Boat anglers who troll and bottom-fish in salt water need a conventional, revolving-spool reel for the right hand. It sits on top of the rod. The angler lets line run freely, stops it with the thumb of the hand that holds the reel, and winds it back under load. The reel must lay the line evenly by itself, because a wet, tired angler won't guide it.

When a fish pulls harder than a chosen force, line must slip out smoothly while the handle stays still. That force is changed during the fight by the winding hand. An alarm that can be switched off tells of a bite while the rod stands in its holder. A fighting harness clips to the reel.

The reel lives in spray, is rinsed with fresh water and is put away damp.

| Need | Target or limit |
|---|---|
| Yearly volume | 40,000 |
| Factory cost, complete | at most €45 |
| Rod seat, two hoods | foot 63 mm long and 17 mm wide, hollow beneath |
| Line room | at least 300 m of 0.61 mm line |
| Retrieve, full spool | at least 85 cm a handle turn |
| Drag, full spool | up to 130 N, set to within 10 N |
| Handle under that drag | doesn't turn back |
| Effort on the drag control at full drag | at most 4 N m |
| Letting line run | at most 10 N at the thumb; stays as set |
| Line laying | guide brings the line within 4 mm of each flange |
| Width over everything, handle included | at most 205 mm |
| Mass | at most 850 g |

## Design

## What the line asks of the drive

**1. Spool and ratio.** The spool is 65 mm across, 49 mm wide at the rim and 17 mm at the arbor. Filled to 1.5 mm below the rim, it holds about 127 cm³. If each turn takes a 0.61 mm square, that is 127,000 / 0.61² = 340 m. A 55 mm spool of the same width would hold only about 225 m.

The full line radius is 31 mm, so 85 cm a turn needs a ratio of 850 / (2π × 31) = 4.4. I take 64 and 13 teeth, 4.92 to 1, which gives 96 cm. More ratio would load the handle side further.

**2. Load case.** I size for 146 N, to have some drag in hand. The spool sees 146 × 0.031 = 4.5 N m and the drive shaft 4.5 × 4.92 = 22.3 N m. Gear, drag and anti-reverse all carry that.

## Keeping two bearings in line in a cheap body

**3. Frame.** An aluminium frame milled from solid starts as a block of 99 × 89 × 75 mm, or 1.8 kg. At €45 a reel that is out. I mould the frame in one piece from PA6-GF30, with side plate, bridge and gear cover in the same resin.

The spool's bearings stand 72 mm apart in two separate mouldings. Each sits on two 3.45 mm pegs of the frame, one in a round hole and one in a slot that takes up shrinkage. The screws only clamp. The gap round the flanges is 0.22 to 0.25 mm, too small for the line to enter.

**4. Foot.** The foot is 2 mm stainless steel on four 3 mm rivets. Line at the top of the guide pulls 69 mm above it: 146 × 0.069 = 10.1 N m. Over rivet rows 18 mm apart that is 280 N a rivet, or 40 MPa.

## Slipping smoothly under a large force

**5. Where the drag sits.** A lever drag with one friction face on the spool, at 25 mm mean radius and friction of 0.12, needs 130 × 0.031 / (0.12 × 0.025) = 1,340 N, which runs as thrust through the spool's small bearings. I put the drag in the main gear and set it with a star wheel beside the crank, in reach of the winding hand. The clamping force then stays within the drive shaft, between its flange and the star's thread.

**6. Six faces.** Two faces would need 19.8 / (2 × 0.12 × 0.017) = 4,850 N at 130 N of line, and about 6 N m on the star. Six faces of carbon fabric need about 1,900 N at 146 N. With thread friction of 0.15 and a PTFE-faced washer, the star takes 1,900 × 1.25 mm = 2.4 N m.

Four disc springs in series close by 1.3 mm at that force. On a 0.5 mm pitch that is 2.6 turns, so 10 N of drag is about 64 degrees. Nearly the whole stack lies in the gear's pocket, which saves about 7 mm of width. The crank's 10 mm jog brings the knob in as well.

**7. Gear teeth.** The bronze main gear and hardened stainless pinion share 9.3 mm of face at module 0.8. The tooth force is 22.3 / 0.0256 = 870 N, and the gear's bending stress is 870 / (9.3 × 0.8 × 0.42) = 280 MPa. That is too much for the gear's phosphor bronze to bear for long, and the brief doesn't limit full drag to short runs. The teeth must be wider or coarser before release.

## A handle that stands still

**8. Anti-reverse.** A 32-tooth ratchet alone lets the crank kick back by up to 11 degrees, 13 mm at the knob. A one-way roller clutch, 18 × 24 × 16 mm, catches almost at once. It is rated at 24.1 N m, which is 158 N of line. One of 14 × 20 × 16 mm would make the collar, the cover's nose and the star's hub 4 mm slimmer, but its 17.3 N m is only 113 N of line, short of the 130 N asked. Either rating needs a stiff housing, and the steel ring round the clutch is only 1 mm thick, in a plastic cover; its stretch has to be worked out. The ratchet and a sprung dog back the clutch. At 146 N the dog carries about 1,050 N on a 4 mm pin held at both ends, 42 MPa in shear.

## Letting go and laying line

**9. Free spool.** The pinion's slot drives a cross pin in the spool shaft. A thumb lever turns an eccentric, which slides a ramped jack and lifts the pinion's yoke 2.5 mm. As 0.1 mm is lost in play between yoke and pinion, the slot then clears the pin by 0.6 mm, or 0.3 mm with the spool's end float against it. The teeth stay in mesh, so re-engaging needs no tooth to find a gap. A toggle spring holds the lever at either end.

**10. Line guide.** If the handle drove the guide, it would stand still while line ran out, and the line would scrape sideways by up to 46.5 mm. I drive it from the spool through 14:52 and 20:22 teeth. A cross-grooved worm of 6 mm lead moves it 1.5 mm a spool turn. The price is that the train turns in free spool too, so idler and worm gear are acetal. The line touches only a hardened steel eye.

**11. Alarm and harness.** A sliding button puts a pawl into 16 click teeth on the spool gear. Two 2 mm stainless lugs with 5 mm eyes are clamped between frame and plates.

## Making 40,000 a year

- **Body, carriage, small gears, knob:** injection moulded; even walls, draft and cored bosses. Bridge and side plate have their round peg hole reamed from the bearing seat.
- **Spool and star:** forged 6061, turned and anodised; draft and turning stock.
- **Main gear and pinion:** turned, milled and hobbed, with run-out for the hob.
- **Spool and drive shafts:** turned 420 stainless, hardened and ground; the drive shaft's flats are milled.
- **Washers, ratchet, dog, yoke, lever, lugs:** stamped; holes wider than the sheet is thick.
- **Spool gear and handle nut:** sintered; one pressing direction.
- **Eccentric, follower pawl, line eye:** metal injection moulded; small, even sections.
- **Bought:** three ball bearings, roller clutch, disc springs, O-ring, inserts, screws, pins, rivets and clips.

## Order of assembly

1. Set the inserts and rivet on the foot.
2. Fit carriage, guard tube, rod, worm, bushes and worm gear, then the follower pawl and its cap.
3. Build the side plate with bearing, idler and clicker; screw it on with lug and trim ring.
4. Slide in the spool with its shaft, bearing, gear and pin.
5. Build the gear case on the bridge, close it with the cover, and screw it to the frame with the other lug and ring.
6. Add tension cap, lever, disc springs, star, crank and knob.
7. Set end play; test drag, free spool and anti-reverse.

## Check against the brief

| Target | Verdict |
|---|---|
| 40,000 a year | Met by choice of process: moulding, stamping, forging, sintering and bar turning |
| €45 | Not costed, which must be done before tools are ordered; moulded body, stamped washers and sintered gear serve it |
| Rod seat | Met: 63 × 17 mm with tapered tips, hollow beneath; the rivet wings, 52 mm across, lie between the hoods |
| 300 m of line | About 340 m; to be tested, as crossing line packs less regularly |
| 85 cm a turn | Met: 96 cm |
| 130 N drag, within 10 N | 146 N worked out with assumed friction; to be tested. The gear's teeth don't yet bear it for long |
| Handle doesn't turn back | Not shown: the roller clutch's rating is 158 N of line, but its thin ring may give; to be worked out and tested. If it slips, the dog holds within 11 degrees |
| 4 N m on the control | 2.4 N m worked out; to be tested |
| 10 N at the thumb | About 3 N estimated, and the toggle spring holds either setting; to be tested |
| Line within 4 mm of the flange | Met: 2.7 mm, with the line against the trailing side of the eye |
| 205 mm wide | Met: 184 mm from click button to knob |
| 850 g | About 770 g estimated; to be weighed |
| Alarm, harness | Alarm met: switched clicker. Two lugs take the harness; whether their screws and pegs bear its pull is still to be calculated |
| Salt water | To be tested; the gear case drains and relies on grease, as it isn't watertight. Whether star and lever need seals stays open |

Two weak spots remain besides the clutch's ring. The gear teeth are above their endurance limit at full drag; this stays open until gear and pinion are redrawn with a wider face or a larger module. The toggle spring is highly stressed, at an estimated 1,250 MPa, and needs cycling on first samples. Its fatigue life should be calculated first, and coils added if it falls short.

design.py (build123d, millimetres) builds the pieces and their assembly, and ends with product, the parts list, where each made piece names the folder of its shop programs. Its other words: bodies: what moves as one, the first standing still; joins: how the copies of a body hold; joints: a tree, each at 0 in the pose drawn; stops: copies that meet at the end of a range; loops: pins that close a linkage; couples: gears, screws, belts and cables; followers: pushed along until they touch; springs: their two ends; order: each copy with the way it comes from, and how far; show: about six seconds of the product at work; stands: false if it is held, hung or bolted down; mounted: what a wall, door or bench holds; along: threaded on before the wire is fixed; pushed: stays until it is moved on; bends: pressed aside as the other moves; yearly: how many are made in a year; spec: the ratings, loads, sizes and flows of such a product; tolerances: datums, sizes and fits that matter, by piece. Part 1 of 3:

FILE: design.py
"""Level-wind, star-drag sea reel, right-hand.

Reel coordinates: origin in the middle of the spool, X toward the rod tip, Y up, Z along the spool toward the crank.
"""
from itertools import accumulate, pairwise
from math import acos, atan2, copysign, cos, degrees, pi, radians, sin, tan

from build123d import *


def polar(radius, angle):
    return Vector(radius, 0).rotate(Axis.Z, angle)


# Case: an oval of two half circles, its nose tipped down toward the worm
CASE_R, CASE_SPREAD, CASE_TILT = 44.5, 5, -3.5
OVAL = Location((6, -1.5, 0), CASE_TILT)
WALL, DRAFT = 2.2, 1
WINDOW, POCKET, END_WALL, WAIST = 26, 29.5, 32, 0.7
WINDOW_TOP, PLATFORM, PLATFORM_STEP, FOOT_SEAT = 39.8, -39, 1, -44.5
SEAM, LUG_T = 36.5, 2
RING_Z, RING_TOP, RING_T, RING_W, RING_CORNER = SEAM + LUG_T, 43, 0.8, 4.8, 2.4
SHOULDER = RING_TOP - RING_T
DOME_EDGE, COVER_CROWN, PLATE_CROWN = 46.8, 50.2, 48.5
SCREW_INSET, LUG_SCREW = 5.5, 116
COVER_SCREWS, PLATE_SCREWS = (12, 72, LUG_SCREW, 244), (56, LUG_SCREW, 244, 304)
GEAR_CASE_R, BRIDGE_Z, DECK = 34, 33.5, 35.5
FOOT_L, FOOT_W, FOOT_T, FOOT_X, FOOT_ARCH, FOOT_DIP, WING_L, WING_W = 63, 17, 2, 6, 14, 5, 52, 28  # foot for a standard rod reel seat
RIVETS = [(FOOT_X + x, z) for x in (9, -9) for z in (18, -18)]
RIVET_HOLE, SCREW_HOLE, PEG = 3.1, 2.8, Vector(15.5, 39.6)  # peg for the harness lug
POST_D, PILOT, DRAIN_D = 5, 1.7, 2  # pilot hole for a tapping screw of 2.2
DOWEL_D, DOWEL_L, LEAD_IN = 5, 2, 0.4  # two of the cover's screw bosses are dowels in the bridge
LOCATORS, LOCATOR_INSET, LOCATOR_D, LOCATOR_L, LOCATOR_DEPTH, LOCATOR_PLAY = (40, 220), 7.5, 3.5, 2, 3, 0.05  # pegs of the frame that set the spool's bearings in line
SEAT_POSITION, LOCATOR_POSITION = 0.17, 0.08  # zones for a spool bearing's seat and for the round hole that takes a peg
LIP_INSET, GATE_INSET = WALL + 0.35, RING_T + 0.7  # bridge and side plate clear the frame's wall, and the plate's gate its trim ring
CLIP_2, CLIP_3, CLIP_6 = (2.3, 0.65), (3.2, 0.65), (6, 0.75)  # root and width of the grooves for E-clips DIN 6799

# Gears
MODULE, BACKLASH, SHIFT = 0.8, 0.08, 0.3
GEAR_TEETH, PINION_TEETH = 64, 13
SPOOL_TEETH, IDLER_TEETH, IDLER_PINION_TEETH, WORM_TEETH = 14, 52, 20, 22
DRIVE_ANGLE = -43
DRIVE = polar(MODULE * ((GEAR_TEETH + PINION_TEETH) / 2 + SHIFT), DRIVE_ANGLE)
IDLER = polar(MODULE * (SPOOL_TEETH + IDLER_TEETH) / 2, CASE_TILT)
WORM = IDLER + polar(MODULE * (IDLER_PINION_TEETH + WORM_TEETH) / 2, CASE_TILT)
BRIDGE_SCREWS = [DRIVE + polar(30.5, -21), DRIVE + polar(30.5, -84), polar(30, 66), polar(30, 217)]

# Spool
SPOOL_R, SPOOL_HALF, SPOOL_END, SPOOL_DISH, ARBOR_D, BAND_W = 32.5, 24.5, 28, 25, 17, 9.5
SPOOL_GAP = 0.25  # round the flanges, less than the line is thick
SPOOL_BORE, SPOOL_GEAR_BORE, JOURNAL, BEARING_D, BEARING_W = 7, 6, 5, 13, 4  # ball bearing 695
CLICK_Z, IDLER_Z, IDLER_W, TAIL_BEARING_Z = 35.2, 38.5, 2.5, 42.3  # on the side away from the crank
PIN_D, PIN_Z, SHAFT_TIP, SHAFT_END, SPOOL_LAND, SPOOL_FLOAT = 2, 31.2, 3.5, 66, 11, 0.3  # the tension cap takes up the float
HEAD_BEARING_Z = 25.8
BEARING_STOP = HEAD_BEARING_Z + BEARING_W + SPOOL_FLOAT
BOSS_Z, BOSS_PAD, BOSS_END, BOSS_D, BOSS_FLANGE = 51.4, 54.2, 64.5, 16, 0.6
CAP_Z, CAP_END, CAP_D, CAP_THREAD, CAP_PITCH, PAD_T = 55.3, 68.7, 15, 9, 0.75, 1
SEAL_Z, SEAL_W, SEAL_ROOT, CAP_BORE, CAP_MOUTH = 56.5, 1.4, 8.1, 9.8, 60  # for an O-ring 8 x 1

# Drag stack
SHAFT_D, SHAFT_FLATS, SHAFT_FLANGE, STAR_PITCH, NUT_THREAD, NUT_PITCH, CRANK_FLATS = 10, 7.5, 16, 0.5, 8, 0.75, 6
DRIVE_JOURNAL, DRIVE_BEARING_D, DRIVE_BEARING_W, DRIVE_BEARING_Z = 10, 19, 5, 32.4  # ball bearing 6800
SHAFT_TAIL, TAIL_D, GEAR_BORE, RATCHET_SEAT, RATCHET_FLATS = 30, 8, 12, 15, 12.2
SHAFT_GROOVE = DRIVE_BEARING_Z - CLIP_6[1]
RATCHET_Z, RATCHET_T, RATCHET_R, RATCHET_DEPTH, RATCHET_TEETH = 38.5, 2, 22, 1.6, 32
WASHER_D, WASHER_BORE, WASHER_T, KEYED_T, EARED_T, PRESSURE_T, EAR_W, EAR_R = 40, 28, 0.5, 1, 0.6, 2, 6, 22
GEAR_Z, GEAR_W, GEAR_WEB = RATCHET_Z + RATCHET_T + WASHER_T, 9.5, 2.5
*STACK, SLEEVE_Z = accumulate([GEAR_Z + GEAR_WEB, *2 * [WASHER_T, KEYED_T, WASHER_T, EARED_T], WASHER_T, PRESSURE_T])
SLEEVE_D, CLUTCH_Z, CLUTCH_D, CLUTCH_L = 18, SLEEVE_Z + 0.4, 24, 16  # roller clutch HF1816
DOG = Location(DRIVE, 165)
DOG_PIVOT, DOG_T, DOG_PIN_D, DOG_PIN_L, DOG_SPRING_AT, DOG_SPRING_L = Vector(24.5, 18.5), 1.5, 4, 10, Vector(27.5, 6), 7
DOG_Z = RATCHET_Z + (RATCHET_T - DOG_T) / 2
DOG_PIN, DOG_PIN_Z = (DOG * Pos(DOG_PIVOT)).position, DOG_Z + (DOG_T - DOG_PIN_L) / 2
DOG_SPRING, YOKE_SPRING = (0.3, 8, 8.5), (0.35, 4, 9)  # wire, coils and free length

# Star, crank and knob
NOSE_Z, HOUSING_D, HOUSING_END = 66, 26, 71.5
HOUSING_FLANGE, SLEEVE_BUSH_L, SLEEVE_PLAY, SHIM_T, STAR_NUT_D = 0.8, 2, 0.05, 0.5, 14
DISC_Z, DISC_D, DISC_T, DISC_H = 70.2, 20, 1.25, 6.8  # the four disc springs are 7 high when free and give 1,900 N at 5.7
STAR_NUT_Z = DISC_Z + DISC_H + SHIM_T
STAR_FLOOR = STAR_NUT_Z + 0.2
STAR_Z, STAR_ARM_Z, STAR_ARM_T, STAR_TOP, STAR_R, STAR_ARMS, STAR_HUB = 70.5, 79.3, 3, 82.8, 30.5, 5, 29
CRANK_Z, CRANK_T, CRANK_R, CRANK_TAIL, CRANK_JOG, CRANK_KNEE, CRANK_BEND, BEND_R = 83.5, 3, 68, 18, 10, 31, 27, 15
NUT_D, NUT_T = 15.5, 3.3
KNOB_Z = CRANK_Z + CRANK_T - CRANK_JOG  # the knob's sizes count from this face of the crank
KNOB_L, KNOB_D, KNOB_MID, KNOB_STEM, KNOB_FLOOR, KNOB_RIM, KNOB_MOUTH = 65, 29.4, 43.8, 3.8, 34.5, 51.5, 9.6
SPINDLE_D, SPINDLE_TAIL, SPINDLE_COLLAR, SPINDLE_END = 7, 5, 8.5, KNOB_FLOOR + 0.15
KNOB_SCREW, KNOB_SCREW_CORE, KNOB_SCREW_TAP, KNOB_SCREW_DRILL = 4, 3.3, 6.5, 9  # M4 in the spindle's end

# Free-spool clutch, laid out along the line from the drive shaft through the spool
CLUTCH = Location((0, 0, 0), DRIVE_ANGLE + 180)
ECCENTRIC_X, THROW, SWING, LIFT = 26, 4.5, 70, 2.5
ECCENTRIC = polar(ECCENTRIC_X, DRIVE_ANGLE + 180)
JACK_TRAVEL = 2 * THROW * sin(radians(SWING / 2))
PINION_Z, GROOVE_Z, TEETH_Z, PINION_END, PINION_TOP = PIN_Z - 0.8, 39.5, 41.2, GEAR_Z + GEAR_W, 58.3
PINION_HEAD, PINION_NECK, PINION_TAIL, PINION_PLAY = 8.8, 7, 6, 0.05
PINION_BORE, PINION_MOUTH, PINION_STEP = SHAFT_TIP + 0.6, JOURNAL + 0.6, 35  # clear of the spool shaft
BUSH_Z, BUSH_D = 31, 12
SLOT_W, SLOT_DEPTH = PIN_D + 0.2, PIN_Z + PIN_D / 2 + 0.3 - PINION_Z
YOKE_Z, YOKE_T, YOKE_POST, SPRING_SEAT, JACK_T, JACK_W, JACK_RAMP, JACK_BEND = 39.6, 1.5, 12.5, 46.8, 1.2, 18, 12, 1.8
JACK_ROOT = JACK_W / 2 - JACK_T - JACK_BEND
ECCENTRIC_Z, PIVOT_D, RECESS, RECESS_BACK, TOGGLE_R, TOGGLE_ANCHOR = 36.9, 3, 43.3, 41.5, 7, 21
ECCENTRIC_SHOULDER = RECESS_BACK - 0.15
TOGGLE_WIRE, TOGGLE_COIL, TOGGLE_PITCH, TOGGLE_OPEN, TOGGLE_Z, TOGGLE_TAILS, TOGGLE_BEND = 1.6, 4, 1.65, 38, 36.5, (5.8, 3.6), 2.6
TOGGLE_PRELOAD = 15  # degrees that its legs stand further apart when free, so that it pushes the eccentric away from dead centre
LEVER_ANGLE, LEVER_Z, LEVER_T, LEVER_L, LEVER_JOG, LEVER_KNEE, LEVER_BEND, LEVER_W = 137, 45, 1.5, 35, 1, 9, 9, 7.4
LEVER_SHAFT, LEVER_FLATS, GRIP_D, GRIP_L, GRIP_TAIL = 7, 5, 7, 11.5, 3.5

# Level wind
TUBE_D, TUBE_WALL, TUBE_SLOT, TUBE_HALF, ROD_D, ROD = 7, 0.5, 4.2, END_WALL - 0.3, 3, Vector(28.5, 29.4)
WORM_D, WORM_ROOT, WORM_LEAD, WORM_GROOVE, WORM_TURNS, WORM_HALF = 5.6, 3.8, 6, 1.3, 8, 26
WORM_JOURNAL, WORM_FLAT, WORM_GEAR_Z, WORM_GEAR_W = 3.9, 1.5, 33.25, 3
WORM_GROOVES = (WORM_GEAR_Z - 0.05, -WORM_GEAR_Z - WORM_GEAR_W - CLIP_3[1])
STROKE = WORM_LEAD * (WORM_TURNS - 1 / 4)
CARRIAGE_W, CARRIAGE_LEAN, CARRIAGE_BASE, EYE_Y, EYE_L, EYE_W = 10, 10, -5.7, 21, 16, 5
PAWL_D, PAWL_SKEW, STUB_D, STUB_PITCH, STUB_END, PAWL_CAP_D, PAWL_CAP_L = 3.9, 22, 7, 0.75, -12.1, 8.6, 10.3
PAWL_CAP_FLOOR, PAWL_CAP_THREAD, PAWL_CAP_SLOT, BLADE_T, BLADE_HORN = 1.5, (2.7, 8.3), 0.7, 0.9, 0.5
CARRIAGE_BACK, ROD_HOOK, EYE_DEPTH, EYE_FLANGE = -4.6, 2.8, 3, 0.6
WORM_TURN = CASE_TILT + 180 - 180 / WORM_TEETH
CARRIAGE_Z = WORM_LEAD * ((CARRIAGE_LEAN - 90 - WORM_TURN) % 360) / 360

# Clicker
BUTTON_X, BUTTON_TRAVEL, BUTTON_D, BUTTON_TAIL, BUTTON_SHOE, BUTTON_Z, BUTTON_TOP = -18.7, 4, 4, 3, 12, 44.3, 49
CLICK_R, CLICK_DEPTH, CLICK_TEETH, CLICK_W = 10, 2, 16, 2.5
CLICK_PAWL_Z, CLICK_PAWL_T, CLICK_PAWL_W, CLICK_WIRE, DETENT_WIRE, SPACER_T, CLICK_POST = 35.8, 1.5, 6.6, 0.7, 1.2, 1, Vector(-34.5, 0)
CLICK_ELBOW, CLICK_ELBOW_R, CLICK_BEND = 28, 3, 1.1
CLICK_WIRE_Z = CLICK_PAWL_Z + (CLICK_PAWL_T - CLICK_WIRE) / 2
DETENT_Z = CLICK_WIRE_Z + CLICK_WIRE + SPACER_T
PAWL_GROOVE, BUTTON_GROOVE = CLICK_PAWL_Z - CLIP_2[1], DETENT_Z + DETENT_WIRE + 0.2

# Diamond knurls: diameter, teeth round it, first z, and rows along it
KNURL_ROW, KNURL_DEPTH = 2, 0.35
BAND_KNURL, CAP_KNURL, GRIP_KNURL = (ARBOR_D + 1, 48, -6, 6), (CAP_D, 40, CAP_END - 11.2, 6), (GRIP_D, 20, -GRIP_L - 0.3, 6)

HEIGHT = GEAR_CASE_R - DRIVE.Y
REEL = Plane((0, 0, HEIGHT), x_dir=(0, -1, 0), z_dir=(-1, 0, 0)).location
FRONT = Plane((0, 0, 0), x_dir=(0, 0, -1), z_dir=(1, 0, 0))
UP = (Align.CENTER, Align.CENTER, Align.MIN)


# ---- Shapes that several pieces share

def outline(*points):
    """A closed outline; a third number rounds that corner."""
    with BuildSketch() as sketch:
        Polygon([p[:2] for p in points], align=None)
        for x, y, radius in (p for p in points if len(p) == 3):
            fillet(sketch.vertices().sort_by_distance((x, y, 0))[0], radius)
    return sketch.sketch


def both_sides(*points):
    """An outline that is symmetric about X."""
    return outline(*points, *((p[0], -p[1], *p[2:]) for p in points[::-1] if p[1]))


def slot(spread, width, rotation=0.0):
    with BuildSketch() as sketch:
        SlotCenterToCenter(spread, width, rotation)
    return sketch.sketch


def panel(width, height, radius=0.0):
    with BuildSketch() as sketch:
        Rectangle(width, height)
        if radius:
            fillet(sketch.vertices(), radius)
    return sketch.sketch


def turned(*points):
    """A round body from its (radius, z) corners."""
    with BuildPart() as part:
        with BuildSketch(Plane.XZ):
            add(outline(*points))
        revolve()
    return part.part


def post(diameter, z0, z1, draft=0.0):
    """A round post or hole that narrows from z0 to z1."""
    return turned((0, z0), (diameter / 2, z0), (diameter / 2 - abs(z1 - z0) * tan(radians(draft)), z1), (0, z1))


def socket(diameter, mouth, floor, lead=LEAD_IN):
    """A round hole with a lead-in at its mouth."""
    r = diameter / 2
    return turned((0, mouth), (r + lead, mouth), (r, mouth + (lead if floor > mouth else -lead)), (r, floor), (0, floor))


def bush(outside, bore, z0, z1):
    """A ring that is pressed in, with a lead-in at z0."""
    r, lead = outside / 2, LEAD_IN if z1 > z0 else -LEAD_IN
    return turned((bore / 2, z0), (r - LEAD_IN / 2, z0), (r, z0 + lead), (r, z1), (bore / 2, z1))


def prism(sketch, z0, z1, draft=0.0):
    """A sketch extruded from z0 to z1, narrowing by the draft."""
    with BuildPart() as part:
        for face in sketch.faces():
            extrude(face, abs(z1 - z0), taper=draft)
    return Pos(0, 0, z0) * (part.part if z1 > z0 else part.part.mirror(Plane.XY))


def oval(section):
    """The case's oval with a (radius, z) section."""
    with BuildPart() as part:
        face = (Plane.YZ * Pos(0, 0, CASE_SPREAD) * section).face()
        half = revolve(face, Axis((CASE_SPREAD, 0, 0), (0, 0, -1)), 180) + extrude(face, 2 * CASE_SPREAD, dir=(-1, 0, 0))
        add(half, rotation=(0, 0, 180))
        add(half)
    return OVAL * part.part


def oval_sketch(inset):
    return OVAL * slot(2 * CASE_SPREAD, 2 * (CASE_R - inset))


def rim(angle, inset=SCREW_INSET):
    """A place inside the oval's edge, with X pointing outward."""
    return OVAL * Location(polar(CASE_R - inset, angle) + Vector(CASE_SPREAD if cos(radians(angle)) > 0 else -CASE_SPREAD, 0), angle)


def double_d(diameter, flats):
    with BuildSketch() as sketch:
        Circle(diameter / 2)
        Rectangle(diameter + 1, flats, mode=Mode.INTERSECT)
    return sketch.sketch


def gear(teeth, shift=0.0):
    """Involute teeth of 20 degrees, the first on +X."""
    pressure, pitch = radians(20), MODULE * teeth / 2
    base, tip, root = pitch * cos(pressure), pitch + MODULE * (1 + shift), pitch - MODULE * (1.25 - shift)

    def half(radius):
        angle = acos(min(base / radius, 1))
        return degrees((pi / 2 + 2 * shift * tan(pressure) - BACKLASH / MODULE) / teeth + tan(pressure) - pressure - tan(angle) + angle)

    flank = [max(base, root), (max(base, root) + tip) / 2, tip]
    with BuildLine() as tooth:
        for side in (-1, 1):
            ThreePointArc([polar(r, side * half(r)) for r in flank])
            if root < base:
                Line(polar(root, side * half(root)), polar(base, side * half(base)))
        CenterArc((0, 0), tip, -half(tip), 2 * half(tip))
        CenterArc((0, 0), root, half(root), 360 / teeth - 2 * half(root))
    with BuildSketch() as sketch:
        make_face([edge.rotate(Axis.Z, 360 * k / teeth) for k in range(teeth) for edge in tooth.edges()])
    return sketch.sketch


def jogged(plan, thickness, knee, jog, angle):
    """A strip along X that steps down by jog in two bends."""
    foot = knee + jog / tan(radians(angle))
    with BuildPart() as part:
        with BuildSketch(Plane.XZ):
            with BuildLine():
                FilletPolyline((-40, thickness / 2), (knee, thickness / 2), (foot, thickness / 2 - jog), (90, thickness / 2 - jog), radius=BEND_R + thickness / 2)
                offset(amount=thickness / 2)
            make_face()
        extrude(amount=20, both=True)
        extrude(plan, 20, both=True, mode=Mode.INTERSECT)
    return part.part


def knurl(diameter, teeth, z0, rows):
    """What a diamond knurl takes away: all outside a grid whose corners are roots and peaks in turn."""
    def corner(i, j):
        return polar(diameter / 2 - (0.02 if (i + j) % 2 else KNURL_DEPTH), 180 * i / teeth) + Vector(0, 0, z0 + KNURL_ROW * j / 2)

    facets = [[corner(i, j + (i + j) % 2), corner(i + 1, j + (i + j + 1) % 2), corner(i + k, j + (i + j + k + 1) % 2)]
              for i in range(2 * teeth) for j in range(2 * rows) for k in (0, 1)]
    ends = [[corner(i, j) for i in range(2 * teeth)] for j in (0, 2 * rows)]
    with BuildPart() as part:
        add(post(diameter + 1, z0 + 0.05, z0 + rows * KNURL_ROW - 0.05))
        add(Solid(Shell([Face(Wire.make_polygon(corners)) for corners in facets + ends])), mode=Mode.SUBTRACT)
    return part.part


def rivet_head(diameter, height):
    return turned((0, 0), (diameter / 2, 0), (diameter / 2, 0.6 * height, 0.3), (diameter / 5, height, diameter / 2), (0, height))


def wire(path, diameter):
    with BuildPart() as part:
        with BuildSketch(Plane(path @ 0, z_dir=path % 0)):
            Circle(diameter / 2)
        sweep(path=path)
    return part.part


def clip_groove(clip, z):
    root, width = clip
    return Pos(0, 0, z) * ring(root + 3, root, width)


def ring(outside, bore, length):
    with BuildPart() as part:
        Cylinder(outside / 2, length, align=UP)
        Hole(bore / 2)
    return part.part


# ---- Body

def lug_outline(grow=0.0):
    """The harness lug: a low rail on top of the case, with an eye behind."""
    with BuildSketch() as sketch:
        add(outline((20, 35.5, 1), (20, 42.3, 1.5), (11, 44, 5), (7, 43.6, 5), (-1, 44.3, 20), (-32, 42, 5), (-32, 31.3, 3),  # eye
                    (-12, 30.5, 5), (-4, 37.5, 5), (11, 37.5, 5)))
        if grow:
            offset(amount=grow)
    return sketch.sketch


def end_bosses(angles, z0, z1):
    """Screw bosses that merge with the oval's wall."""
    return [prism(rim(a) * Pos(3, 0) * slot(6, 7.2), z0, z1, DRAFT) for a in angles]


def locator_holes(mouth, floor):
    """A round hole for the front peg, and for the rear one a slot that points at it."""
    front, rear = (rim(a, LOCATOR_INSET) for a in LOCATORS)
    width, play = LOCATOR_D, 0.6
    return [front * socket(width, mouth, floor), rear * (prism(slot(play, width), mouth, floor) + prism(slot(play, width + 2 * LEAD_IN), mouth, mouth + LEAD_IN, 45))]


def locator_pegs(plate):
    """The frame's pegs for a plate whose face lies at that z."""
    r, step, tip = (LOCATOR_D - LOCATOR_PLAY) / 2, plate - 0.3, plate + LOCATOR_L
    return [rim(a, LOCATOR_INSET) * turned((0, step), (r, step), (r, tip - LEAD_IN), (r - LEAD_IN, tip), (0, tip)) for a in LOCATORS]


def frame_end(seam, screws, plate):
    """The hollow in one end of the frame, on +Z."""
    inside, floor = CASE_R - WALL, WINDOW + 2.5
    with BuildPart() as part:
        add(oval(outline((0, floor), (inside - 0.3, floor), (inside - 0.1, seam), (0, seam))))
        add(prism(Pos(39.5, 0) * panel(60, 100), floor, END_WALL, DRAFT), mode=Mode.SUBTRACT)
        add(end_bosses(screws, floor, seam), mode=Mode.SUBTRACT)
        with Locations([rim(a, LOCATOR_INSET) for a in LOCATORS]):
            add(post(LOCATOR_D + 1.2, floor, plate - 0.3, DRAFT), mode=Mode.SUBTRACT)
        add(prism(Pos(PEG) * Pos(0, 2) * slot(4, 4, rotation=90), END_WALL, seam, DRAFT), mode=Mode.SUBTRACT)
        add(post(2 * (SPOOL_R + SPOOL_GAP + 0.04), END_WALL, WINDOW - 2, 0.6))
        for angle in screws:
            with Locations(rim(angle)):
                add(post(3.5, END_WALL if rim(angle).position.X > 0 else floor + 2, seam))  # for an M2.5 insert
        with Locations(ROD):
            add(post(ROD_D + 0.1, WINDOW, seam))
        with BuildSketch(Location(WORM + Vector(0, 0, WINDOW), CARRIAGE_LEAN)):
            Circle(TUBE_D / 2 + 0.05)
            Rectangle(TUBE_SLOT - 0.2, TUBE_D, align=(Align.CENTER, Align.MAX), mode=Mode.SUBTRACT)  # key for the guard tube
            Circle(TUBE_D / 2 - TUBE_WALL + 0.05)
        extrude(amount=END_WALL - WINDOW)
    return part.part


def barrel():
    return oval(outline((0, -RING_Z), (CASE_R, -RING_Z), (CASE_R, -POCKET - 1.7), (CASE_R - WAIST, -POCKET - 0.3),
                        (CASE_R - WAIST, POCKET + 0.3), (CASE_R, POCKET + 1.7), (CASE_R, SEAM), (0, SEAM)))


def from_front(sketch, x0, x1, draft):
    """A prism along the rod, from a sketch in (Z, Y)."""
    return FRONT * prism(sketch, x0, x1, draft)

def from_below(sketch, y0, y1, draft):
    """An upright prism, from a sketch in (X, Z)."""
    return Plane((0, 0, 0), x_dir=(1, 0, 0), z_dir=(0, 1, 0)) * prism(sketch, y0, y1, draft)


def foot_section(grow=0.0):
    """The foot seen from its tip: two wings and a hollow that lies on the rod."""
    with BuildSketch() as sketch:
        with BuildLine():
            wing = FOOT_SEAT - FOOT_T / 2
            FilletPolyline((-WING_L, wing), (-FOOT_W / 2, wing), (0, wing + 2.6), (FOOT_W / 2, wing), (WING_L, wing), radius=FOOT_ARCH)
            offset(amount=FOOT_T / 2 + grow)
        make_face()
    return sketch.sketch


def opening(half, floor, x_floor, x_back):
    """A window from the front; its drafted floor lies at that height under a row of rivets."""
    slope = tan(radians(0.6))
    low, high, half = floor - slope * (60 - x_floor), WINDOW_TOP + slope * 40, half + slope * 35
    return from_front(Pos(0, (low + high) / 2) * panel(2 * half, high - low, 2), 60, x_back, 0.6)


def make_frame():
    (front_row, _), (rear_row, _) = RIVETS[::2]
    with BuildPart() as part:
        add(barrel())
        # Window, with the platform stepped between the rivet rows and a pocket for the level wind
        add([opening(WINDOW, PLATFORM, rear_row, -45), opening(WINDOW - 0.8, PLATFORM - PLATFORM_STEP, front_row, FOOT_X)], mode=Mode.SUBTRACT)
        with BuildPart(mode=Mode.SUBTRACT):
            add(opening(POCKET - 0.2, PLATFORM - PLATFORM_STEP, front_row, 12))
            add(post(2 * SPOOL_R + 6, -SEAM, SEAM), mode=Mode.SUBTRACT)
        # Blunt edges of the top bar and the platform
        for x, width, y0, y1 in ((50, POCKET - 1, WINDOW_TOP - 3, 50), (60, POCKET - 1, -50, PLATFORM), (-41, WINDOW - 1.5, WINDOW_TOP - 3, 50), (-44, WINDOW - 1.5, -50, PLATFORM + 2)):
            add(from_below(Pos(x, 0) * panel(60, 2 * width, 3), y0, y1, 0), mode=Mode.SUBTRACT)
        # Rear bar and struts
        with BuildPart():
            add(oval(outline((CASE_R - 4.2, -POCKET), (CASE_R - WAIST, -POCKET), (CASE_R - WAIST, POCKET), (CASE_R - 4.2, POCKET))))
            bars = both_sides((-7, 28), (-16.3, 28), (-16.3, 22.3, 1.5), (-38, 15, 2), (-45, 16), (-45, 4), (-38, 9.3, 3), (-16.3, 16.8, 1.5), (-16.3, 0))
            add(from_front(Rot(0, 0, 90) * bars, -45, -12, 0.6), mode=Mode.INTERSECT)
        # Seat for the foot, cored between the rivet bosses
        add(from_below(Pos(FOOT_X, 0) * panel(WING_W + 12, WING_L + 3), -50, FOOT_SEAT, 0), mode=Mode.SUBTRACT)
        add(from_front(foot_section(0.15) & panel(FOOT_W + 3, 0.4 - 2 * FOOT_SEAT), 40, -13.5, 0), mode=Mode.SUBTRACT)
        with BuildSketch(mode=Mode.PRIVATE) as cores, Locations((FOOT_X, 0)):
            RectangleRounded(34, 18, 1)
            with GridLocations(1, 39, 1, 2):
                RectangleRounded(10, 9, 1)
            with GridLocations(1, 25.6, 1, 2):
                RectangleRounded(34, 3, 1)
        add(from_below(cores.sketch, -48, PLATFORM - 3.2, DRAFT), mode=Mode.SUBTRACT)
        with Locations([Location((x, 0, z), (-90, 0, 0)) for x, z in RIVETS]):
            add(post(RIVET_HOLE, -48, PLATFORM + 1), mode=Mode.SUBTRACT)
        # The two ends, with notches for the gear case and a harness lug
        add([frame_end(SEAM, COVER_SCREWS, BRIDGE_Z), frame_end(RING_Z, PLATE_SCREWS, RING_Z).mirror(Plane.XY), prism(lug_outline(0.15), -SEAM, -RING_TOP)], mode=Mode.SUBTRACT)
        with Locations(DRIVE):
            add([post(2 * GEAR_CASE_R + 0.3, BRIDGE_Z, RING_Z), post(13, BRIDGE_Z, SHAFT_GROOVE - 0.35), post(TAIL_D + 2.5, SHAFT_GROOVE, SHAFT_TAIL - 0.3, 45)], mode=Mode.SUBTRACT)
        with Locations(PEG):
            add([post(2.4, side * SEAM, side * (RING_Z - 0.2)) for side in (1, -1)])
        add(locator_pegs(BRIDGE_Z) + [peg.mirror(Plane.XY) for peg in locator_pegs(RING_Z)])
    return part.part


def plate_section(z0, crown, inside=False):
    """Half a section of a side plate, or of the room in it: shoulder for the trim ring, bevel and dome."""
    edge, w = CASE_R - RING_T - 0.15, WALL if inside else 0
    with BuildSketch() as sketch:
        with BuildLine():
            dome = TangentArc((0, crown - w), (CASE_R - 11 - w / 3, DOME_EDGE - w), tangent=(1, 0))
            if inside:
                Polyline(dome @ 1, (edge - 5.3, SHOULDER - w + 0.6), (edge - w - 0.5, SHOULDER - w), (edge - w + 0.1, RING_Z), (edge - w + 0.1, z0), (0, z0), dome @ 0)
            else:
                Polyline(dome @ 1, (CASE_R - RING_W - 0.2, RING_TOP + 0.2), (CASE_R - RING_W - 0.2, SHOULDER))
                FilletPolyline((CASE_R - RING_W - 0.2, SHOULDER), (edge, SHOULDER), (edge, RING_Z), radius=RING_CORNER - RING_T + 0.1)
                Polyline((edge, RING_Z), *([(CASE_R, RING_Z), (CASE_R, z0)] if z0 < RING_Z else []), (0, z0), dome @ 0)
        make_face()
    return sketch.sketch


def screw_pockets(angles):
    return [prism(rim(a) * Pos(3, 0) * slot(6, 7.8), 55, SHOULDER, DRAFT) for a in angles]


def screw_posts(angles, z0):
    """Under each screw pocket: its wall, and a boss down to the frame."""
    walls = [prism(rim(a) * Pos(3, 0) * slot(6, 11.8), 55, SHOULDER - WALL, DRAFT) for a in angles]
    return walls + end_bosses(angles, SHOULDER - WALL, z0)


def lever_recess(grow=0.0):
    with BuildSketch() as sketch:
        with Locations(Location(ECCENTRIC, LEVER_ANGLE + SWING / 2)):
            add(both_sides((0, 0), tuple(polar(40, SWING / 2))[:2]))
        offset(amount=LEVER_W / 2 + 0.03 + grow)
        with Locations(ECCENTRIC):
            Circle(6.6 + grow)
    return sketch.sketch


def cover_room():
    inside = GEAR_CASE_R - WALL
    with BuildPart() as part:
        add(oval(plate_section(BRIDGE_Z, COVER_CROWN, inside=True)))
        with Locations(DRIVE):
            add(turned((0, BRIDGE_Z), (inside + 0.1, BRIDGE_Z), (inside - 0.7, 49), (28.4, 51.8), (18.3, 53), (18, 57), (0, 57)))
        add(post(BOSS_D + 2, 45, BOSS_Z, DRAFT))
    return part.part


def cover_outside():
    with BuildPart() as part:
        add(oval(plate_section(SEAM, COVER_CROWN)))
        add(screw_pockets(COVER_SCREWS), mode=Mode.SUBTRACT)
        add(prism(lever_recess(), RECESS, 55), mode=Mode.SUBTRACT)
        with Locations(ECCENTRIC):
            add(post(10.5, RECESS, LEVER_Z - 0.1))
        with Locations(DRIVE):
            add(turned((0, DECK), (GEAR_CASE_R, DECK), (GEAR_CASE_R - 0.8, 50), (29.5, 54), (20.7, 55.2), (20, 59.3, 1.5), (15, 59.5),
                       (14.3, NOSE_Z, 0.5), (0, NOSE_Z)))
        add(turned((0, 45), (11.8, 45), (10.8, BOSS_PAD, 1), (0, BOSS_PAD)))
    return part.part


def make_gear_cover():
    with BuildPart() as part:
        add(cover_outside())
        with BuildPart(mode=Mode.SUBTRACT):
            add(cover_room())
            add(screw_posts(COVER_SCREWS, SEAM), mode=Mode.SUBTRACT)
            add([prism(lever_recess(WALL), RECESS_BACK, 55), post(BOSS_D + 2 * WALL, 55, BOSS_Z, DRAFT)], mode=Mode.SUBTRACT)
            with Locations(DRIVE):
                add(post(HOUSING_D + 4.8, 58, CLUTCH_Z + HOUSING_FLANGE, DRAFT), mode=Mode.SUBTRACT)
            with Locations(DOG_PIN):
                add(post(7.6, 55, DOG_Z + DOG_T + 0.25, DRAFT), mode=Mode.SUBTRACT)
            for places, end in ((BRIDGE_SCREWS[:2], DECK), (BRIDGE_SCREWS[2:], DECK + DOWEL_L + 0.2)):
                with Locations(places):
                    add(post(5.8, 55, end, 0.5), mode=Mode.SUBTRACT)
            with Locations(CLUTCH), GridLocations(1, 2 * YOKE_POST, 1, 2):
                add(post(5.2, 54, SPRING_SEAT, DRAFT), mode=Mode.SUBTRACT)
        with Locations(BRIDGE_SCREWS[2:]):
            add(post(DOWEL_D, DECK + DOWEL_L + 0.2, DECK))
        add(prism(lug_outline(0.15), SEAM, RING_Z), mode=Mode.SUBTRACT)
        add(post(BOSS_D - 0.08, 50, 60), mode=Mode.SUBTRACT)
        for places, hole in ((DRIVE, post(HOUSING_D, 45, 70)), (ECCENTRIC, socket(LEVER_SHAFT + 0.2, RECESS_BACK, 50)), (BRIDGE_SCREWS, post(PILOT + 0.1, DECK, 45, 0.6)),
                             ([rim(a) for a in COVER_SCREWS], post(SCREW_HOLE + 0.1, SEAM, 45, 0.6)), (DOG_PIN, socket(DOG_PIN_D + 0.1, DOG_Z + DOG_T + 0.25, DOG_PIN_Z + DOG_PIN_L + 0.3))):
            with Locations(places):
                add(hole, mode=Mode.SUBTRACT)
    return part.part


def make_bridge():
    with BuildPart() as part:
        with BuildSketch(Plane.XY.offset(BRIDGE_Z)):
            add(oval_sketch(LIP_INSET))
            with Locations([rim(a) * Pos(3, 0) for a in COVER_SCREWS]):
                SlotCenterToCenter(6, 7.5, mode=Mode.SUBTRACT)
            add(lug_outline(0.3), mode=Mode.SUBTRACT)
            with Locations(DRIVE):
                Circle(GEAR_CASE_R)
        extrude(amount=DECK - BRIDGE_Z)
        # Seats for the spool's bearing, the pinion's bush and the drive shaft's bearing
        add(post(BEARING_D + 2 * WALL, BRIDGE_Z, HEAD_BEARING_Z + 0.1, DRAFT))
        add([socket(BEARING_D + 0.02, HEAD_BEARING_Z + 0.1, BEARING_STOP), post(PINION_HEAD + 1.6, BEARING_STOP, BUSH_Z), post(BUSH_D - 0.1, BUSH_Z, DECK)], mode=Mode.SUBTRACT)
        with Locations(DRIVE):
            add([post(DRIVE_BEARING_D + 2 * WALL, DECK, RATCHET_Z - 0.3), post(DRIVE_BEARING_D + 2 * WALL, BRIDGE_Z, DRIVE_BEARING_Z + 0.1)])
            add([socket(DRIVE_BEARING_D - 0.1, DRIVE_BEARING_Z + 0.1, DRIVE_BEARING_Z + DRIVE_BEARING_W), post(SHAFT_FLANGE + 1, DECK, RATCHET_Z)], mode=Mode.SUBTRACT)
        # Holes for the frame's pegs, and sockets for the cover's dowels
        add(locator_holes(BRIDGE_Z, DECK), mode=Mode.SUBTRACT)
        with Locations(BRIDGE_SCREWS[2:]):
            add(post(DOWEL_D + 3.2, DECK, DECK + DOWEL_L, DRAFT))
            add(socket(DOWEL_D + 0.15, DECK + DOWEL_L, DECK), mode=Mode.SUBTRACT)
        # Yoke posts, guides for the jack, the eccentric's pivot, and a socket for the toggle spring
        with Locations(CLUTCH):
            with GridLocations(1, 2 * YOKE_POST, 1, 2):
                add([post(4.4, DECK, YOKE_Z, DRAFT), post(3, YOKE_Z, SPRING_SEAT - 0.2, 0.6)])
            with Locations((2.5, 0, DECK)), GridLocations(1, JACK_W + 1.9, 1, 2):
                Box(15, 1.6, 2.5, align=UP)
            with Locations((ECCENTRIC_X, 0)):
                add([post(PIVOT_D + 1.6, DECK, ECCENTRIC_Z), post(PIVOT_D, ECCENTRIC_Z, ECCENTRIC_Z + 3.5)])
            with Locations((ECCENTRIC_X, -TOGGLE_ANCHOR)):
                add(post(5.6, BRIDGE_Z, BRIDGE_Z - 3, DRAFT))
                add(socket(TOGGLE_WIRE + 0.3, DECK, BRIDGE_Z - 3, 1.3), mode=Mode.SUBTRACT)
        # Socket for the dog's pin and seat for its spring
        with Locations(DOG_PIN):
            add(post(8.4, DECK, DOG_Z - 0.1, DRAFT))
            add(post(DOG_PIN_D + 0.1, DOG_PIN_Z, DOG_Z), mode=Mode.SUBTRACT)
        with Locations(DOG * Pos(DOG_SPRING_AT + Vector(DOG_SPRING_L, 0))):
            add(prism(panel(4, 6.6), DECK, GEAR_Z, 0.6))
            add(prism(Pos(-1.5, 0) * panel(3, 3.5), RATCHET_Z - 0.6, GEAR_Z), mode=Mode.SUBTRACT)
        for places, diameter in ((BRIDGE_SCREWS, 2.4), (WORM, 9), (DRIVE + polar(GEAR_CASE_R - WALL - DRAIN_D / 2, -98), DRAIN_D)):
            with Locations(places):
                add(post(diameter, BRIDGE_Z, DECK), mode=Mode.SUBTRACT)
    return part.part


def button_track(width):
    return Pos(BUTTON_X + BUTTON_TRAVEL / 2, 0) * slot(BUTTON_TRAVEL, width)


def plate_outside():
    with BuildPart() as part:
        add(oval(plate_section(END_WALL, PLATE_CROWN)))
        add(screw_pockets(PLATE_SCREWS), mode=Mode.SUBTRACT)
        add(prism(button_track(BUTTON_SHOE + 1), 52, BUTTON_Z, DRAFT), mode=Mode.SUBTRACT)
        split(bisect_by=Plane(rim(-CASE_TILT, GATE_INSET) * Pos(0, 0, RING_Z) * Rot(0, -90 - DRAFT, 0)))  # flat for the gate
    return part.part


def make_side_plate():
    posts = ((IDLER, 6.6, IDLER_Z + IDLER_W + 0.1, WORM_GEAR_Z), (CLICK_POST, 7.2, DETENT_Z + DETENT_WIRE, CLICK_WIRE_Z + 0.15))  # the second is short, so that its screw clamps the springs
    with BuildPart() as part:
        add(plate_outside())
        with BuildPart(mode=Mode.SUBTRACT):
            add([oval(plate_section(END_WALL, PLATE_CROWN, inside=True)), post(120, END_WALL, RING_Z)])
            with BuildSketch(mode=Mode.PRIVATE) as spigot:
                add(oval_sketch(LIP_INSET))
                add([oval_sketch(LIP_INSET + 1.3), lug_outline(1)] + [rim(a) * panel(12, 8.4) for a in PLATE_SCREWS], mode=Mode.SUBTRACT)
            add(prism(spigot.sketch, SHOULDER, SEAM + 0.5), mode=Mode.SUBTRACT)
            add(screw_posts(PLATE_SCREWS, RING_Z), mode=Mode.SUBTRACT)
            with Locations([rim(a, LOCATOR_INSET) * Pos(2, 0) for a in LOCATORS]):
                add(prism(slot(4.6, LOCATOR_D + 3.2), PLATE_CROWN, RING_Z, DRAFT), mode=Mode.SUBTRACT)
            add([prism(button_track(BUTTON_SHOE + 5), 52, BUTTON_Z - 2, DRAFT), prism(button_track(8.2), BUTTON_Z, BUTTON_GROOVE + CLIP_3[1] + 0.05, DRAFT),
                 post(BEARING_D + 4.4, 52, TAIL_BEARING_Z, DRAFT), Pos(ROD) * post(4, 52, RING_Z, DRAFT)], mode=Mode.SUBTRACT)
            for place, foot, seat, end in posts:
                with Locations(place):
                    add([post(foot, 52, seat, DRAFT), post(POST_D - 0.1, seat, end)], mode=Mode.SUBTRACT)
            with Locations(CLICK_POST):  # ribs behind the detent spring's loop and the click spring's arms
                add(prism(Pos(-4.6, 0) * panel(1.8, 2), 45, DETENT_Z + 0.1, 0.6), mode=Mode.SUBTRACT)
                with Locations((-2.1, 0)), GridLocations(1, 12.6, 1, 2):
                    add(prism(panel(5.9, 1.7), 46, CLICK_WIRE_Z - 0.3, 0.6), mode=Mode.SUBTRACT)
        add(prism(button_track(BUTTON_D + 0.1), BUTTON_Z, SEAM), mode=Mode.SUBTRACT)
        add([socket(BEARING_D - 0.1, TAIL_BEARING_Z, TAIL_BEARING_Z + BEARING_W), post(10.4, TAIL_BEARING_Z, TAIL_BEARING_Z + BEARING_W + 0.4)], mode=Mode.SUBTRACT)
        add([Pos(place) * post(PILOT, end, end + 7) for place, *_, end in posts] + [rim(a) * post(SCREW_HOLE, SEAM, 45) for a in PLATE_SCREWS], mode=Mode.SUBTRACT)
        add(locator_holes(RING_Z, RING_Z + LOCATOR_DEPTH), mode=Mode.SUBTRACT)
        mirror(about=Plane.XY, mode=Mode.REPLACE)
    return part.part


def trim_cup(inset=0.0):
    """The outside of a trim ring, filled in; with an inset, its inside."""
    return oval(outline((0, RING_Z - 5), (CASE_R - inset, RING_Z - 5), (CASE_R - inset, RING_TOP - inset, RING_CORNER - inset), (0, RING_TOP - inset)))


def trim_opening(angles):
    with BuildSketch() as sketch:
        add(oval_sketch(RING_W))
        with Locations([rim(a) * Pos(1, 0) for a in angles]):
            SlotCenterToCenter(2, 6.6, mode=Mode.SUBTRACT)  # tabs under the screws
    return sketch.sketch


def trim_ring(angles):
    with BuildPart() as part:
        add(trim_cup())
        add([trim_cup(RING_T), prism(trim_opening(angles), RING_Z, 45)], mode=Mode.SUBTRACT)
        split(bisect_by=Plane.XY.offset(RING_Z + 0.15))
        with Locations([rim(a) for a in angles]):
            add(post(SCREW_HOLE, RING_Z, 45), mode=Mode.SUBTRACT)
    return part.part


def make_plate_ring():
    return trim_ring(PLATE_SCREWS).mirror(Plane.XY)


def make_cover_ring():
    with BuildPart() as part:
        add(trim_ring(COVER_SCREWS))
        add(prism(outline((DRIVE.X, DRIVE.Y), (70, -11.5), (70, -60), (0, -60), (0, -30)), SEAM, 45), mode=Mode.SUBTRACT)
        with Locations(DRIVE):
            add(post(2 * GEAR_CASE_R + 0.2, SEAM, 45), mode=Mode.SUBTRACT)
    return part.part


def make_harness_lug():
    with BuildPart() as part:
        with BuildSketch():
            add(lug_outline())
            for place, diameter in ((PEG, 2.6), (rim(LUG_SCREW), SCREW_HOLE), ((-26.5, 37.3), 5)):
                with Locations(place):
                    Circle(diameter / 2, mode=Mode.SUBTRACT)
        extrude(amount=LUG_T)
    return part.part


def foot_plan():
    with BuildSketch() as sketch:
        with Locations((FOOT_X, 0)):
            add(both_sides((FOOT_L / 2, 6.3, 3), (FOOT_L / 2 - 8, FOOT_W / 2, 10), (WING_W / 2, FOOT_W / 2, 2), (WING_W / 2, WING_L / 2, 4),
                           (-WING_W / 2, WING_L / 2, 4), (-WING_W / 2, FOOT_W / 2, 2), (8 - FOOT_L / 2, FOOT_W / 2, 10), (-FOOT_L / 2, 6.3, 3)))
        with Locations(RIVETS):
            Circle(RIVET_HOLE / 2, mode=Mode.SUBTRACT)
    return sketch.sketch


def foot_sheet(section):
    """A section of the foot run along the rod: level under the frame, dipping to the tips for the hoods of the seat."""
    with BuildPart() as part:
        add(from_front(section, WING_W / 2 + 2, 0, 0))
        extrude(part.faces().sort_by(Axis.X)[-1], 22, dir=polar(1, -FOOT_DIP))
        mirror(about=Plane.YZ)
    return Pos(FOOT_X, 0) * part.part


def make_foot():
    with BuildPart() as part:
        add(foot_sheet(foot_section()))
        add(from_below(foot_plan(), -55, -40, 0), mode=Mode.INTERSECT)
    return part.part

# ---- Spool

def spool_blank():
    arbor, band = ARBOR_D / 2, ARBOR_D / 2 + 0.5
    with BuildPart() as part:
        add(turned((SPOOL_BORE / 2, 0), (band, 0), (band, BAND_W / 2), (arbor, BAND_W / 2 + 1.5, 2), (arbor, 21.3, 7),
                   (20, 22.7), (20.4, 23), (26, 23.5), (26.4, 23.8), (SPOOL_R, SPOOL_HALF, 0.6),  # steps mark the line level
                   (SPOOL_R, SPOOL_END), (SPOOL_R - 1.5, SPOOL_END), (SPOOL_R - 3, SPOOL_HALF + 1.6, 1), (12, SPOOL_DISH), (SPOOL_BORE / 2, SPOOL_DISH)))  # dish
        mirror(about=Plane.XY)
    return part.part


def make_spool():
    return spool_blank() - knurl(*BAND_KNURL)


def make_spool_shaft():  # the land in the spool and the gear's seat are knurled; the tip only bears on the thrust pad
    land, body, seat = SPOOL_BORE / 2 + 0.02, SPOOL_BORE / 2 - 0.005, SPOOL_GEAR_BORE / 2 + 0.02
    tail, r, tip = -TAIL_BEARING_Z - BEARING_W + 0.2, JOURNAL / 2, SHAFT_TIP / 2
    with BuildPart() as part:
        add(turned((0, tail), (r - 0.3, tail), (r, tail + 0.3), (r, -TAIL_BEARING_Z), (seat, -TAIL_BEARING_Z), (seat, -CLICK_Z), (body - 0.2, -CLICK_Z),
                   (body, 1 - CLICK_Z), (body, SPOOL_LAND - 1), (land, SPOOL_LAND), (land, HEAD_BEARING_Z), (r, HEAD_BEARING_Z), (r, PIN_Z + PIN_D),
                   (tip, PINION_STEP - 0.5), (tip, SHAFT_END - 0.3), (tip - 0.3, SHAFT_END), (0, SHAFT_END)))
        with Locations(Plane.XZ * Pos(0, PIN_Z)):
            Cylinder(PIN_D / 2, 8, mode=Mode.SUBTRACT)
    return part.part


def make_spool_gear():
    pitch, root, turn = 360 / CLICK_TEETH, CLICK_R - CLICK_DEPTH, CASE_TILT + 180 / SPOOL_TEETH
    corners = [(root, 0.18), (CLICK_R, 0.43), (CLICK_R, 0.57), (root, 0.82)]
    with BuildPart() as part:
        add(prism(outline(*(tuple(polar(r, turn + (k + share) * pitch))[:2] for k in range(CLICK_TEETH) for r, share in corners)), 0, CLICK_W))
        add(prism(gear(SPOOL_TEETH, SHIFT), CLICK_W, TAIL_BEARING_Z - CLICK_Z - 0.5))
        Hole(SPOOL_GEAR_BORE / 2)
    return part.part


def make_tension_boss():  # knurled in the cover; its bore is the bearing of the pinion's tail
    bore, seat, land, thread, end = PINION_TAIL / 2, BOSS_D / 2, CAP_BORE / 2 - 0.08, CAP_THREAD / 2, BOSS_END
    flange, top, floor = BOSS_Z - BOSS_FLANGE, CAP_Z - 0.5, PINION_END + LIFT + 0.3
    with BuildPart() as part:
        add(turned((0, flange), (seat + 0.6, flange), (seat + 0.6, BOSS_Z), (seat, BOSS_Z), (seat, BOSS_PAD), (6.8, top), (land, top),
                   (land, SEAL_Z + 1.4), (thread, SEAL_Z + 1.8), (thread, end - 0.6), (thread - 0.6, end), (0, end)))
        add([post(13, flange, floor), socket(2 * bore, floor, end, 0.3)], mode=Mode.SUBTRACT)  # room for the lifted teeth
        with Locations((0, 0, SEAL_Z - SEAL_W / 2)):
            add(ring(CAP_BORE, SEAL_ROOT, SEAL_W), mode=Mode.SUBTRACT)
    return part.part


def tension_cap_blank():
    floor, core, step = SHAFT_END + PAD_T, (CAP_THREAD - CAP_PITCH) / 2, CAP_END - 10.5
    with BuildPart() as part:
        add(turned((CAP_BORE / 2 + 0.2, CAP_Z), (6, CAP_Z), (6, step), (CAP_D / 2 - 0.5, step), (CAP_D / 2, step + 0.5), (CAP_D / 2, CAP_END - 0.5),
                   (CAP_D / 2 - 0.5, CAP_END), (0, CAP_END), (0, floor), (core, floor), (core, floor - 1.2), (CAP_THREAD / 2, floor - 1.2),
                   (CAP_THREAD / 2, CAP_MOUTH), (CAP_BORE / 2, CAP_MOUTH), (CAP_BORE / 2, CAP_Z + 0.4)))
    return part.part


def make_tension_cap():
    return tension_cap_blank() - knurl(*CAP_KNURL)


def make_thrust_pad():
    with BuildPart() as part:
        Cylinder(4, PAD_T, align=UP)
    return part.part


# ---- Drive and drag

def flats(across, z0, z1):
    return [prism(Pos(0, side * (across / 2 + 2)) * panel(16, 4), z0, z1) for side in (1, -1)]


def make_drive_shaft():  # the main gear turns on a full round between the ratchet's flats and the washers'
    r, end, tail, journal, flange = SHAFT_D / 2, CRANK_Z + CRANK_T + NUT_T, TAIL_D / 2, DRIVE_JOURNAL / 2, SHAFT_FLANGE / 2
    bearing, seat, step, hub = DRIVE_BEARING_Z + DRIVE_BEARING_W, RATCHET_SEAT / 2, RATCHET_Z + RATCHET_T - 0.1, GEAR_BORE / 2 - 0.025
    with BuildPart() as part:
        add(turned((0, SHAFT_TAIL), (tail - 0.8, SHAFT_TAIL), (tail, SHAFT_TAIL + 0.8), (tail, DRIVE_BEARING_Z), (journal - 0.3, DRIVE_BEARING_Z), (journal, DRIVE_BEARING_Z + 0.3),
                   (journal, bearing), (journal + 1.2, bearing), (journal + 1.2, bearing + 0.2), (flange, bearing + 0.2), (flange, RATCHET_Z), (seat, RATCHET_Z), (seat, step),
                   (hub, step), (hub, STACK[0]), (r, STACK[0]), (r, CRANK_Z - 0.6), (r - 0.6, CRANK_Z),
                   (NUT_THREAD / 2, CRANK_Z), (NUT_THREAD / 2, end - 0.5), (NUT_THREAD / 2 - 0.5, end), (0, end)))
        add(clip_groove(CLIP_6, SHAFT_GROOVE), mode=Mode.SUBTRACT)
        add(flats(RATCHET_FLATS - 0.05, RATCHET_Z, step) + flats(SHAFT_FLATS - 0.05, STACK[0], CRANK_Z) + flats(CRANK_FLATS - 0.05, CRANK_Z, end), mode=Mode.SUBTRACT)
    return part.part


def keyed(sketch, thickness, diameter=SHAFT_D, across=SHAFT_FLATS):
    with BuildPart() as part:
        with BuildSketch():
            add(sketch)
            add(double_d(diameter + 0.15, across + 0.1), mode=Mode.SUBTRACT)
        extrude(amount=thickness)
    return part.part


def make_ratchet():
    pitch = 360 / RATCHET_TEETH
    corners = [(RATCHET_R, -1.5), (RATCHET_R, 0), (RATCHET_R - RATCHET_DEPTH, 0), (RATCHET_R - RATCHET_DEPTH, 1.5)]
    return keyed(outline(*(tuple(polar(r, DOG.orientation.Z - 90 + k * pitch + a))[:2] for k in range(RATCHET_TEETH) for r, a in corners)),
                 RATCHET_T, RATCHET_SEAT, RATCHET_FLATS)


def make_dog():
    root, (x, y, _), (seat, nib, _) = RATCHET_R - RATCHET_DEPTH + 0.05, DOG_PIVOT, DOG_SPRING_AT
    with BuildPart() as part:
        with BuildSketch():
            add(outline((root, 0.05), (seat - 1.5, 0.05), (seat, 2, 1), (seat, nib - 0.9), (seat + 1.8, nib - 0.9, 0.5), (seat + 1.8, nib + 0.9, 0.5), (seat, nib + 0.9),
                        (x + 3, y - 2), (x - 4, y - 1), (RATCHET_R + 0.3, 4, 5)))
            with Locations(DOG_PIVOT):
                Circle(4.6)
                Circle(DOG_PIN_D / 2 + 0.1, mode=Mode.SUBTRACT)
        extrude(amount=DOG_T)
    return part.part


def make_dog_spring():
    return ring(3.2, 3.2 - 2 * DOG_SPRING[0], DOG_SPRING_L)


def make_main_gear():
    with BuildPart() as part:
        extrude(gear(GEAR_TEETH), GEAR_W)
        with BuildSketch(Plane.XY.offset(GEAR_WEB)):
            Circle(WASHER_D / 2 + 0.2)
            with PolarLocations(0, 2, 45, 180):
                RectangleRounded(2 * EAR_R + 0.4, EAR_W + 0.2, 1.6)
        extrude(amount=GEAR_W, mode=Mode.SUBTRACT)
        Hole(GEAR_BORE / 2)
    return part.part


def make_back_washer():
    return ring(WASHER_D, GEAR_BORE + 0.3, WASHER_T)


def make_friction_washer():
    return ring(WASHER_D, WASHER_BORE, WASHER_T)


def make_keyed_washer():
    return keyed(Circle(WASHER_D / 2 - 0.2), KEYED_T)


def make_pressure_plate():
    return keyed(Circle(WASHER_D / 2 - 0.2), PRESSURE_T)


def make_eared_washer():
    with BuildPart() as part:
        with BuildSketch():
            Circle(WASHER_D / 2)
            with PolarLocations(0, 2, 45, 180):
                RectangleRounded(2 * EAR_R, EAR_W, 1.6)
            Circle(SHAFT_D / 2 + 0.5, mode=Mode.SUBTRACT)
        extrude(amount=EARED_T)
    return part.part


def make_clutch_sleeve():  # the rollers' raceway, with room for its chrome
    r, length = SLEEVE_D / 2 - 0.01, DISC_Z - SLEEVE_Z
    with BuildPart() as part:
        add(turned((0, 0), (r, 0), (r, length - 0.4), (r - 0.3, length), (0, length)))
        extrude(double_d(SHAFT_D + 0.1, SHAFT_FLATS + 0.1), length, mode=Mode.SUBTRACT)
    return part.part


def make_clutch_housing():  # knurled in the cover; a hardened ring that backs the roller clutch's cup and holds the sleeve's bush in a ground bore
    r, flange, skirt = HOUSING_D / 2 + 0.04, CLUTCH_Z + HOUSING_FLANGE, CLUTCH_Z + CLUTCH_L + SLEEVE_BUSH_L
    with BuildPart() as part:
        add(turned((0, CLUTCH_Z), (r + 1, CLUTCH_Z), (r + 1, flange), (r, flange), (r, HOUSING_END - 0.3), (r - 0.3, HOUSING_END), (0, HOUSING_END)))
        add([socket(CLUTCH_D - 0.02, CLUTCH_Z, skirt), post(CLUTCH_D + 0.4, skirt, HOUSING_END)], mode=Mode.SUBTRACT)
    return part.part


def make_sleeve_bush():  # the drive shaft's outer bearing
    return bush(CLUTCH_D + 0.02, SLEEVE_D + SLEEVE_PLAY, SLEEVE_BUSH_L, 0)


def star_outline():
    corners = [(STAR_R, -3.6, 3), (STAR_R, 3.6, 3), (*tuple(polar(12, 180 / STAR_ARMS))[:2], 6)]
    return outline(*((*tuple(Vector(x, y).rotate(Axis.Z, 360 * k / STAR_ARMS))[:2], r) for k in range(STAR_ARMS) for x, y, r in corners))


def make_star():
    middle, hub = STAR_ARM_Z + STAR_ARM_T / 2, STAR_HUB / 2
    with BuildPart() as part:
        add([prism(star_outline(), middle, middle + side * STAR_ARM_T / 2, 5) for side in (1, -1)] + [post(STAR_NUT_D + 4, middle, STAR_TOP)])
        add(turned((0, STAR_Z), (hub, STAR_Z), (hub - 0.5, STAR_ARM_Z - 2.7, 4), (hub - 1.8, STAR_ARM_Z), (0, STAR_ARM_Z)))
        add([post(HOUSING_D + 0.6, STAR_Z, HOUSING_END + 2.5), post(DISC_D + 0.6, STAR_Z, STAR_FLOOR), post(STAR_NUT_D, STAR_FLOOR, STAR_TOP)], mode=Mode.SUBTRACT)
    return part.part


def make_star_nut():  # knurled in the star
    return bush(STAR_NUT_D + 0.08, SHAFT_D, STAR_TOP, STAR_NUT_Z)


def crank_plan():
    with BuildSketch() as sketch:
        add(both_sides((CRANK_R + 5.3, 5.1, 5), (6, 10, 60), (-CRANK_TAIL - 9.5, 8, 7.5)))
        with Locations((0, 0), (-CRANK_TAIL, 0)):
            add(double_d(NUT_THREAD + 0.1, CRANK_FLATS + 0.05), mode=Mode.SUBTRACT)
    return sketch.sketch
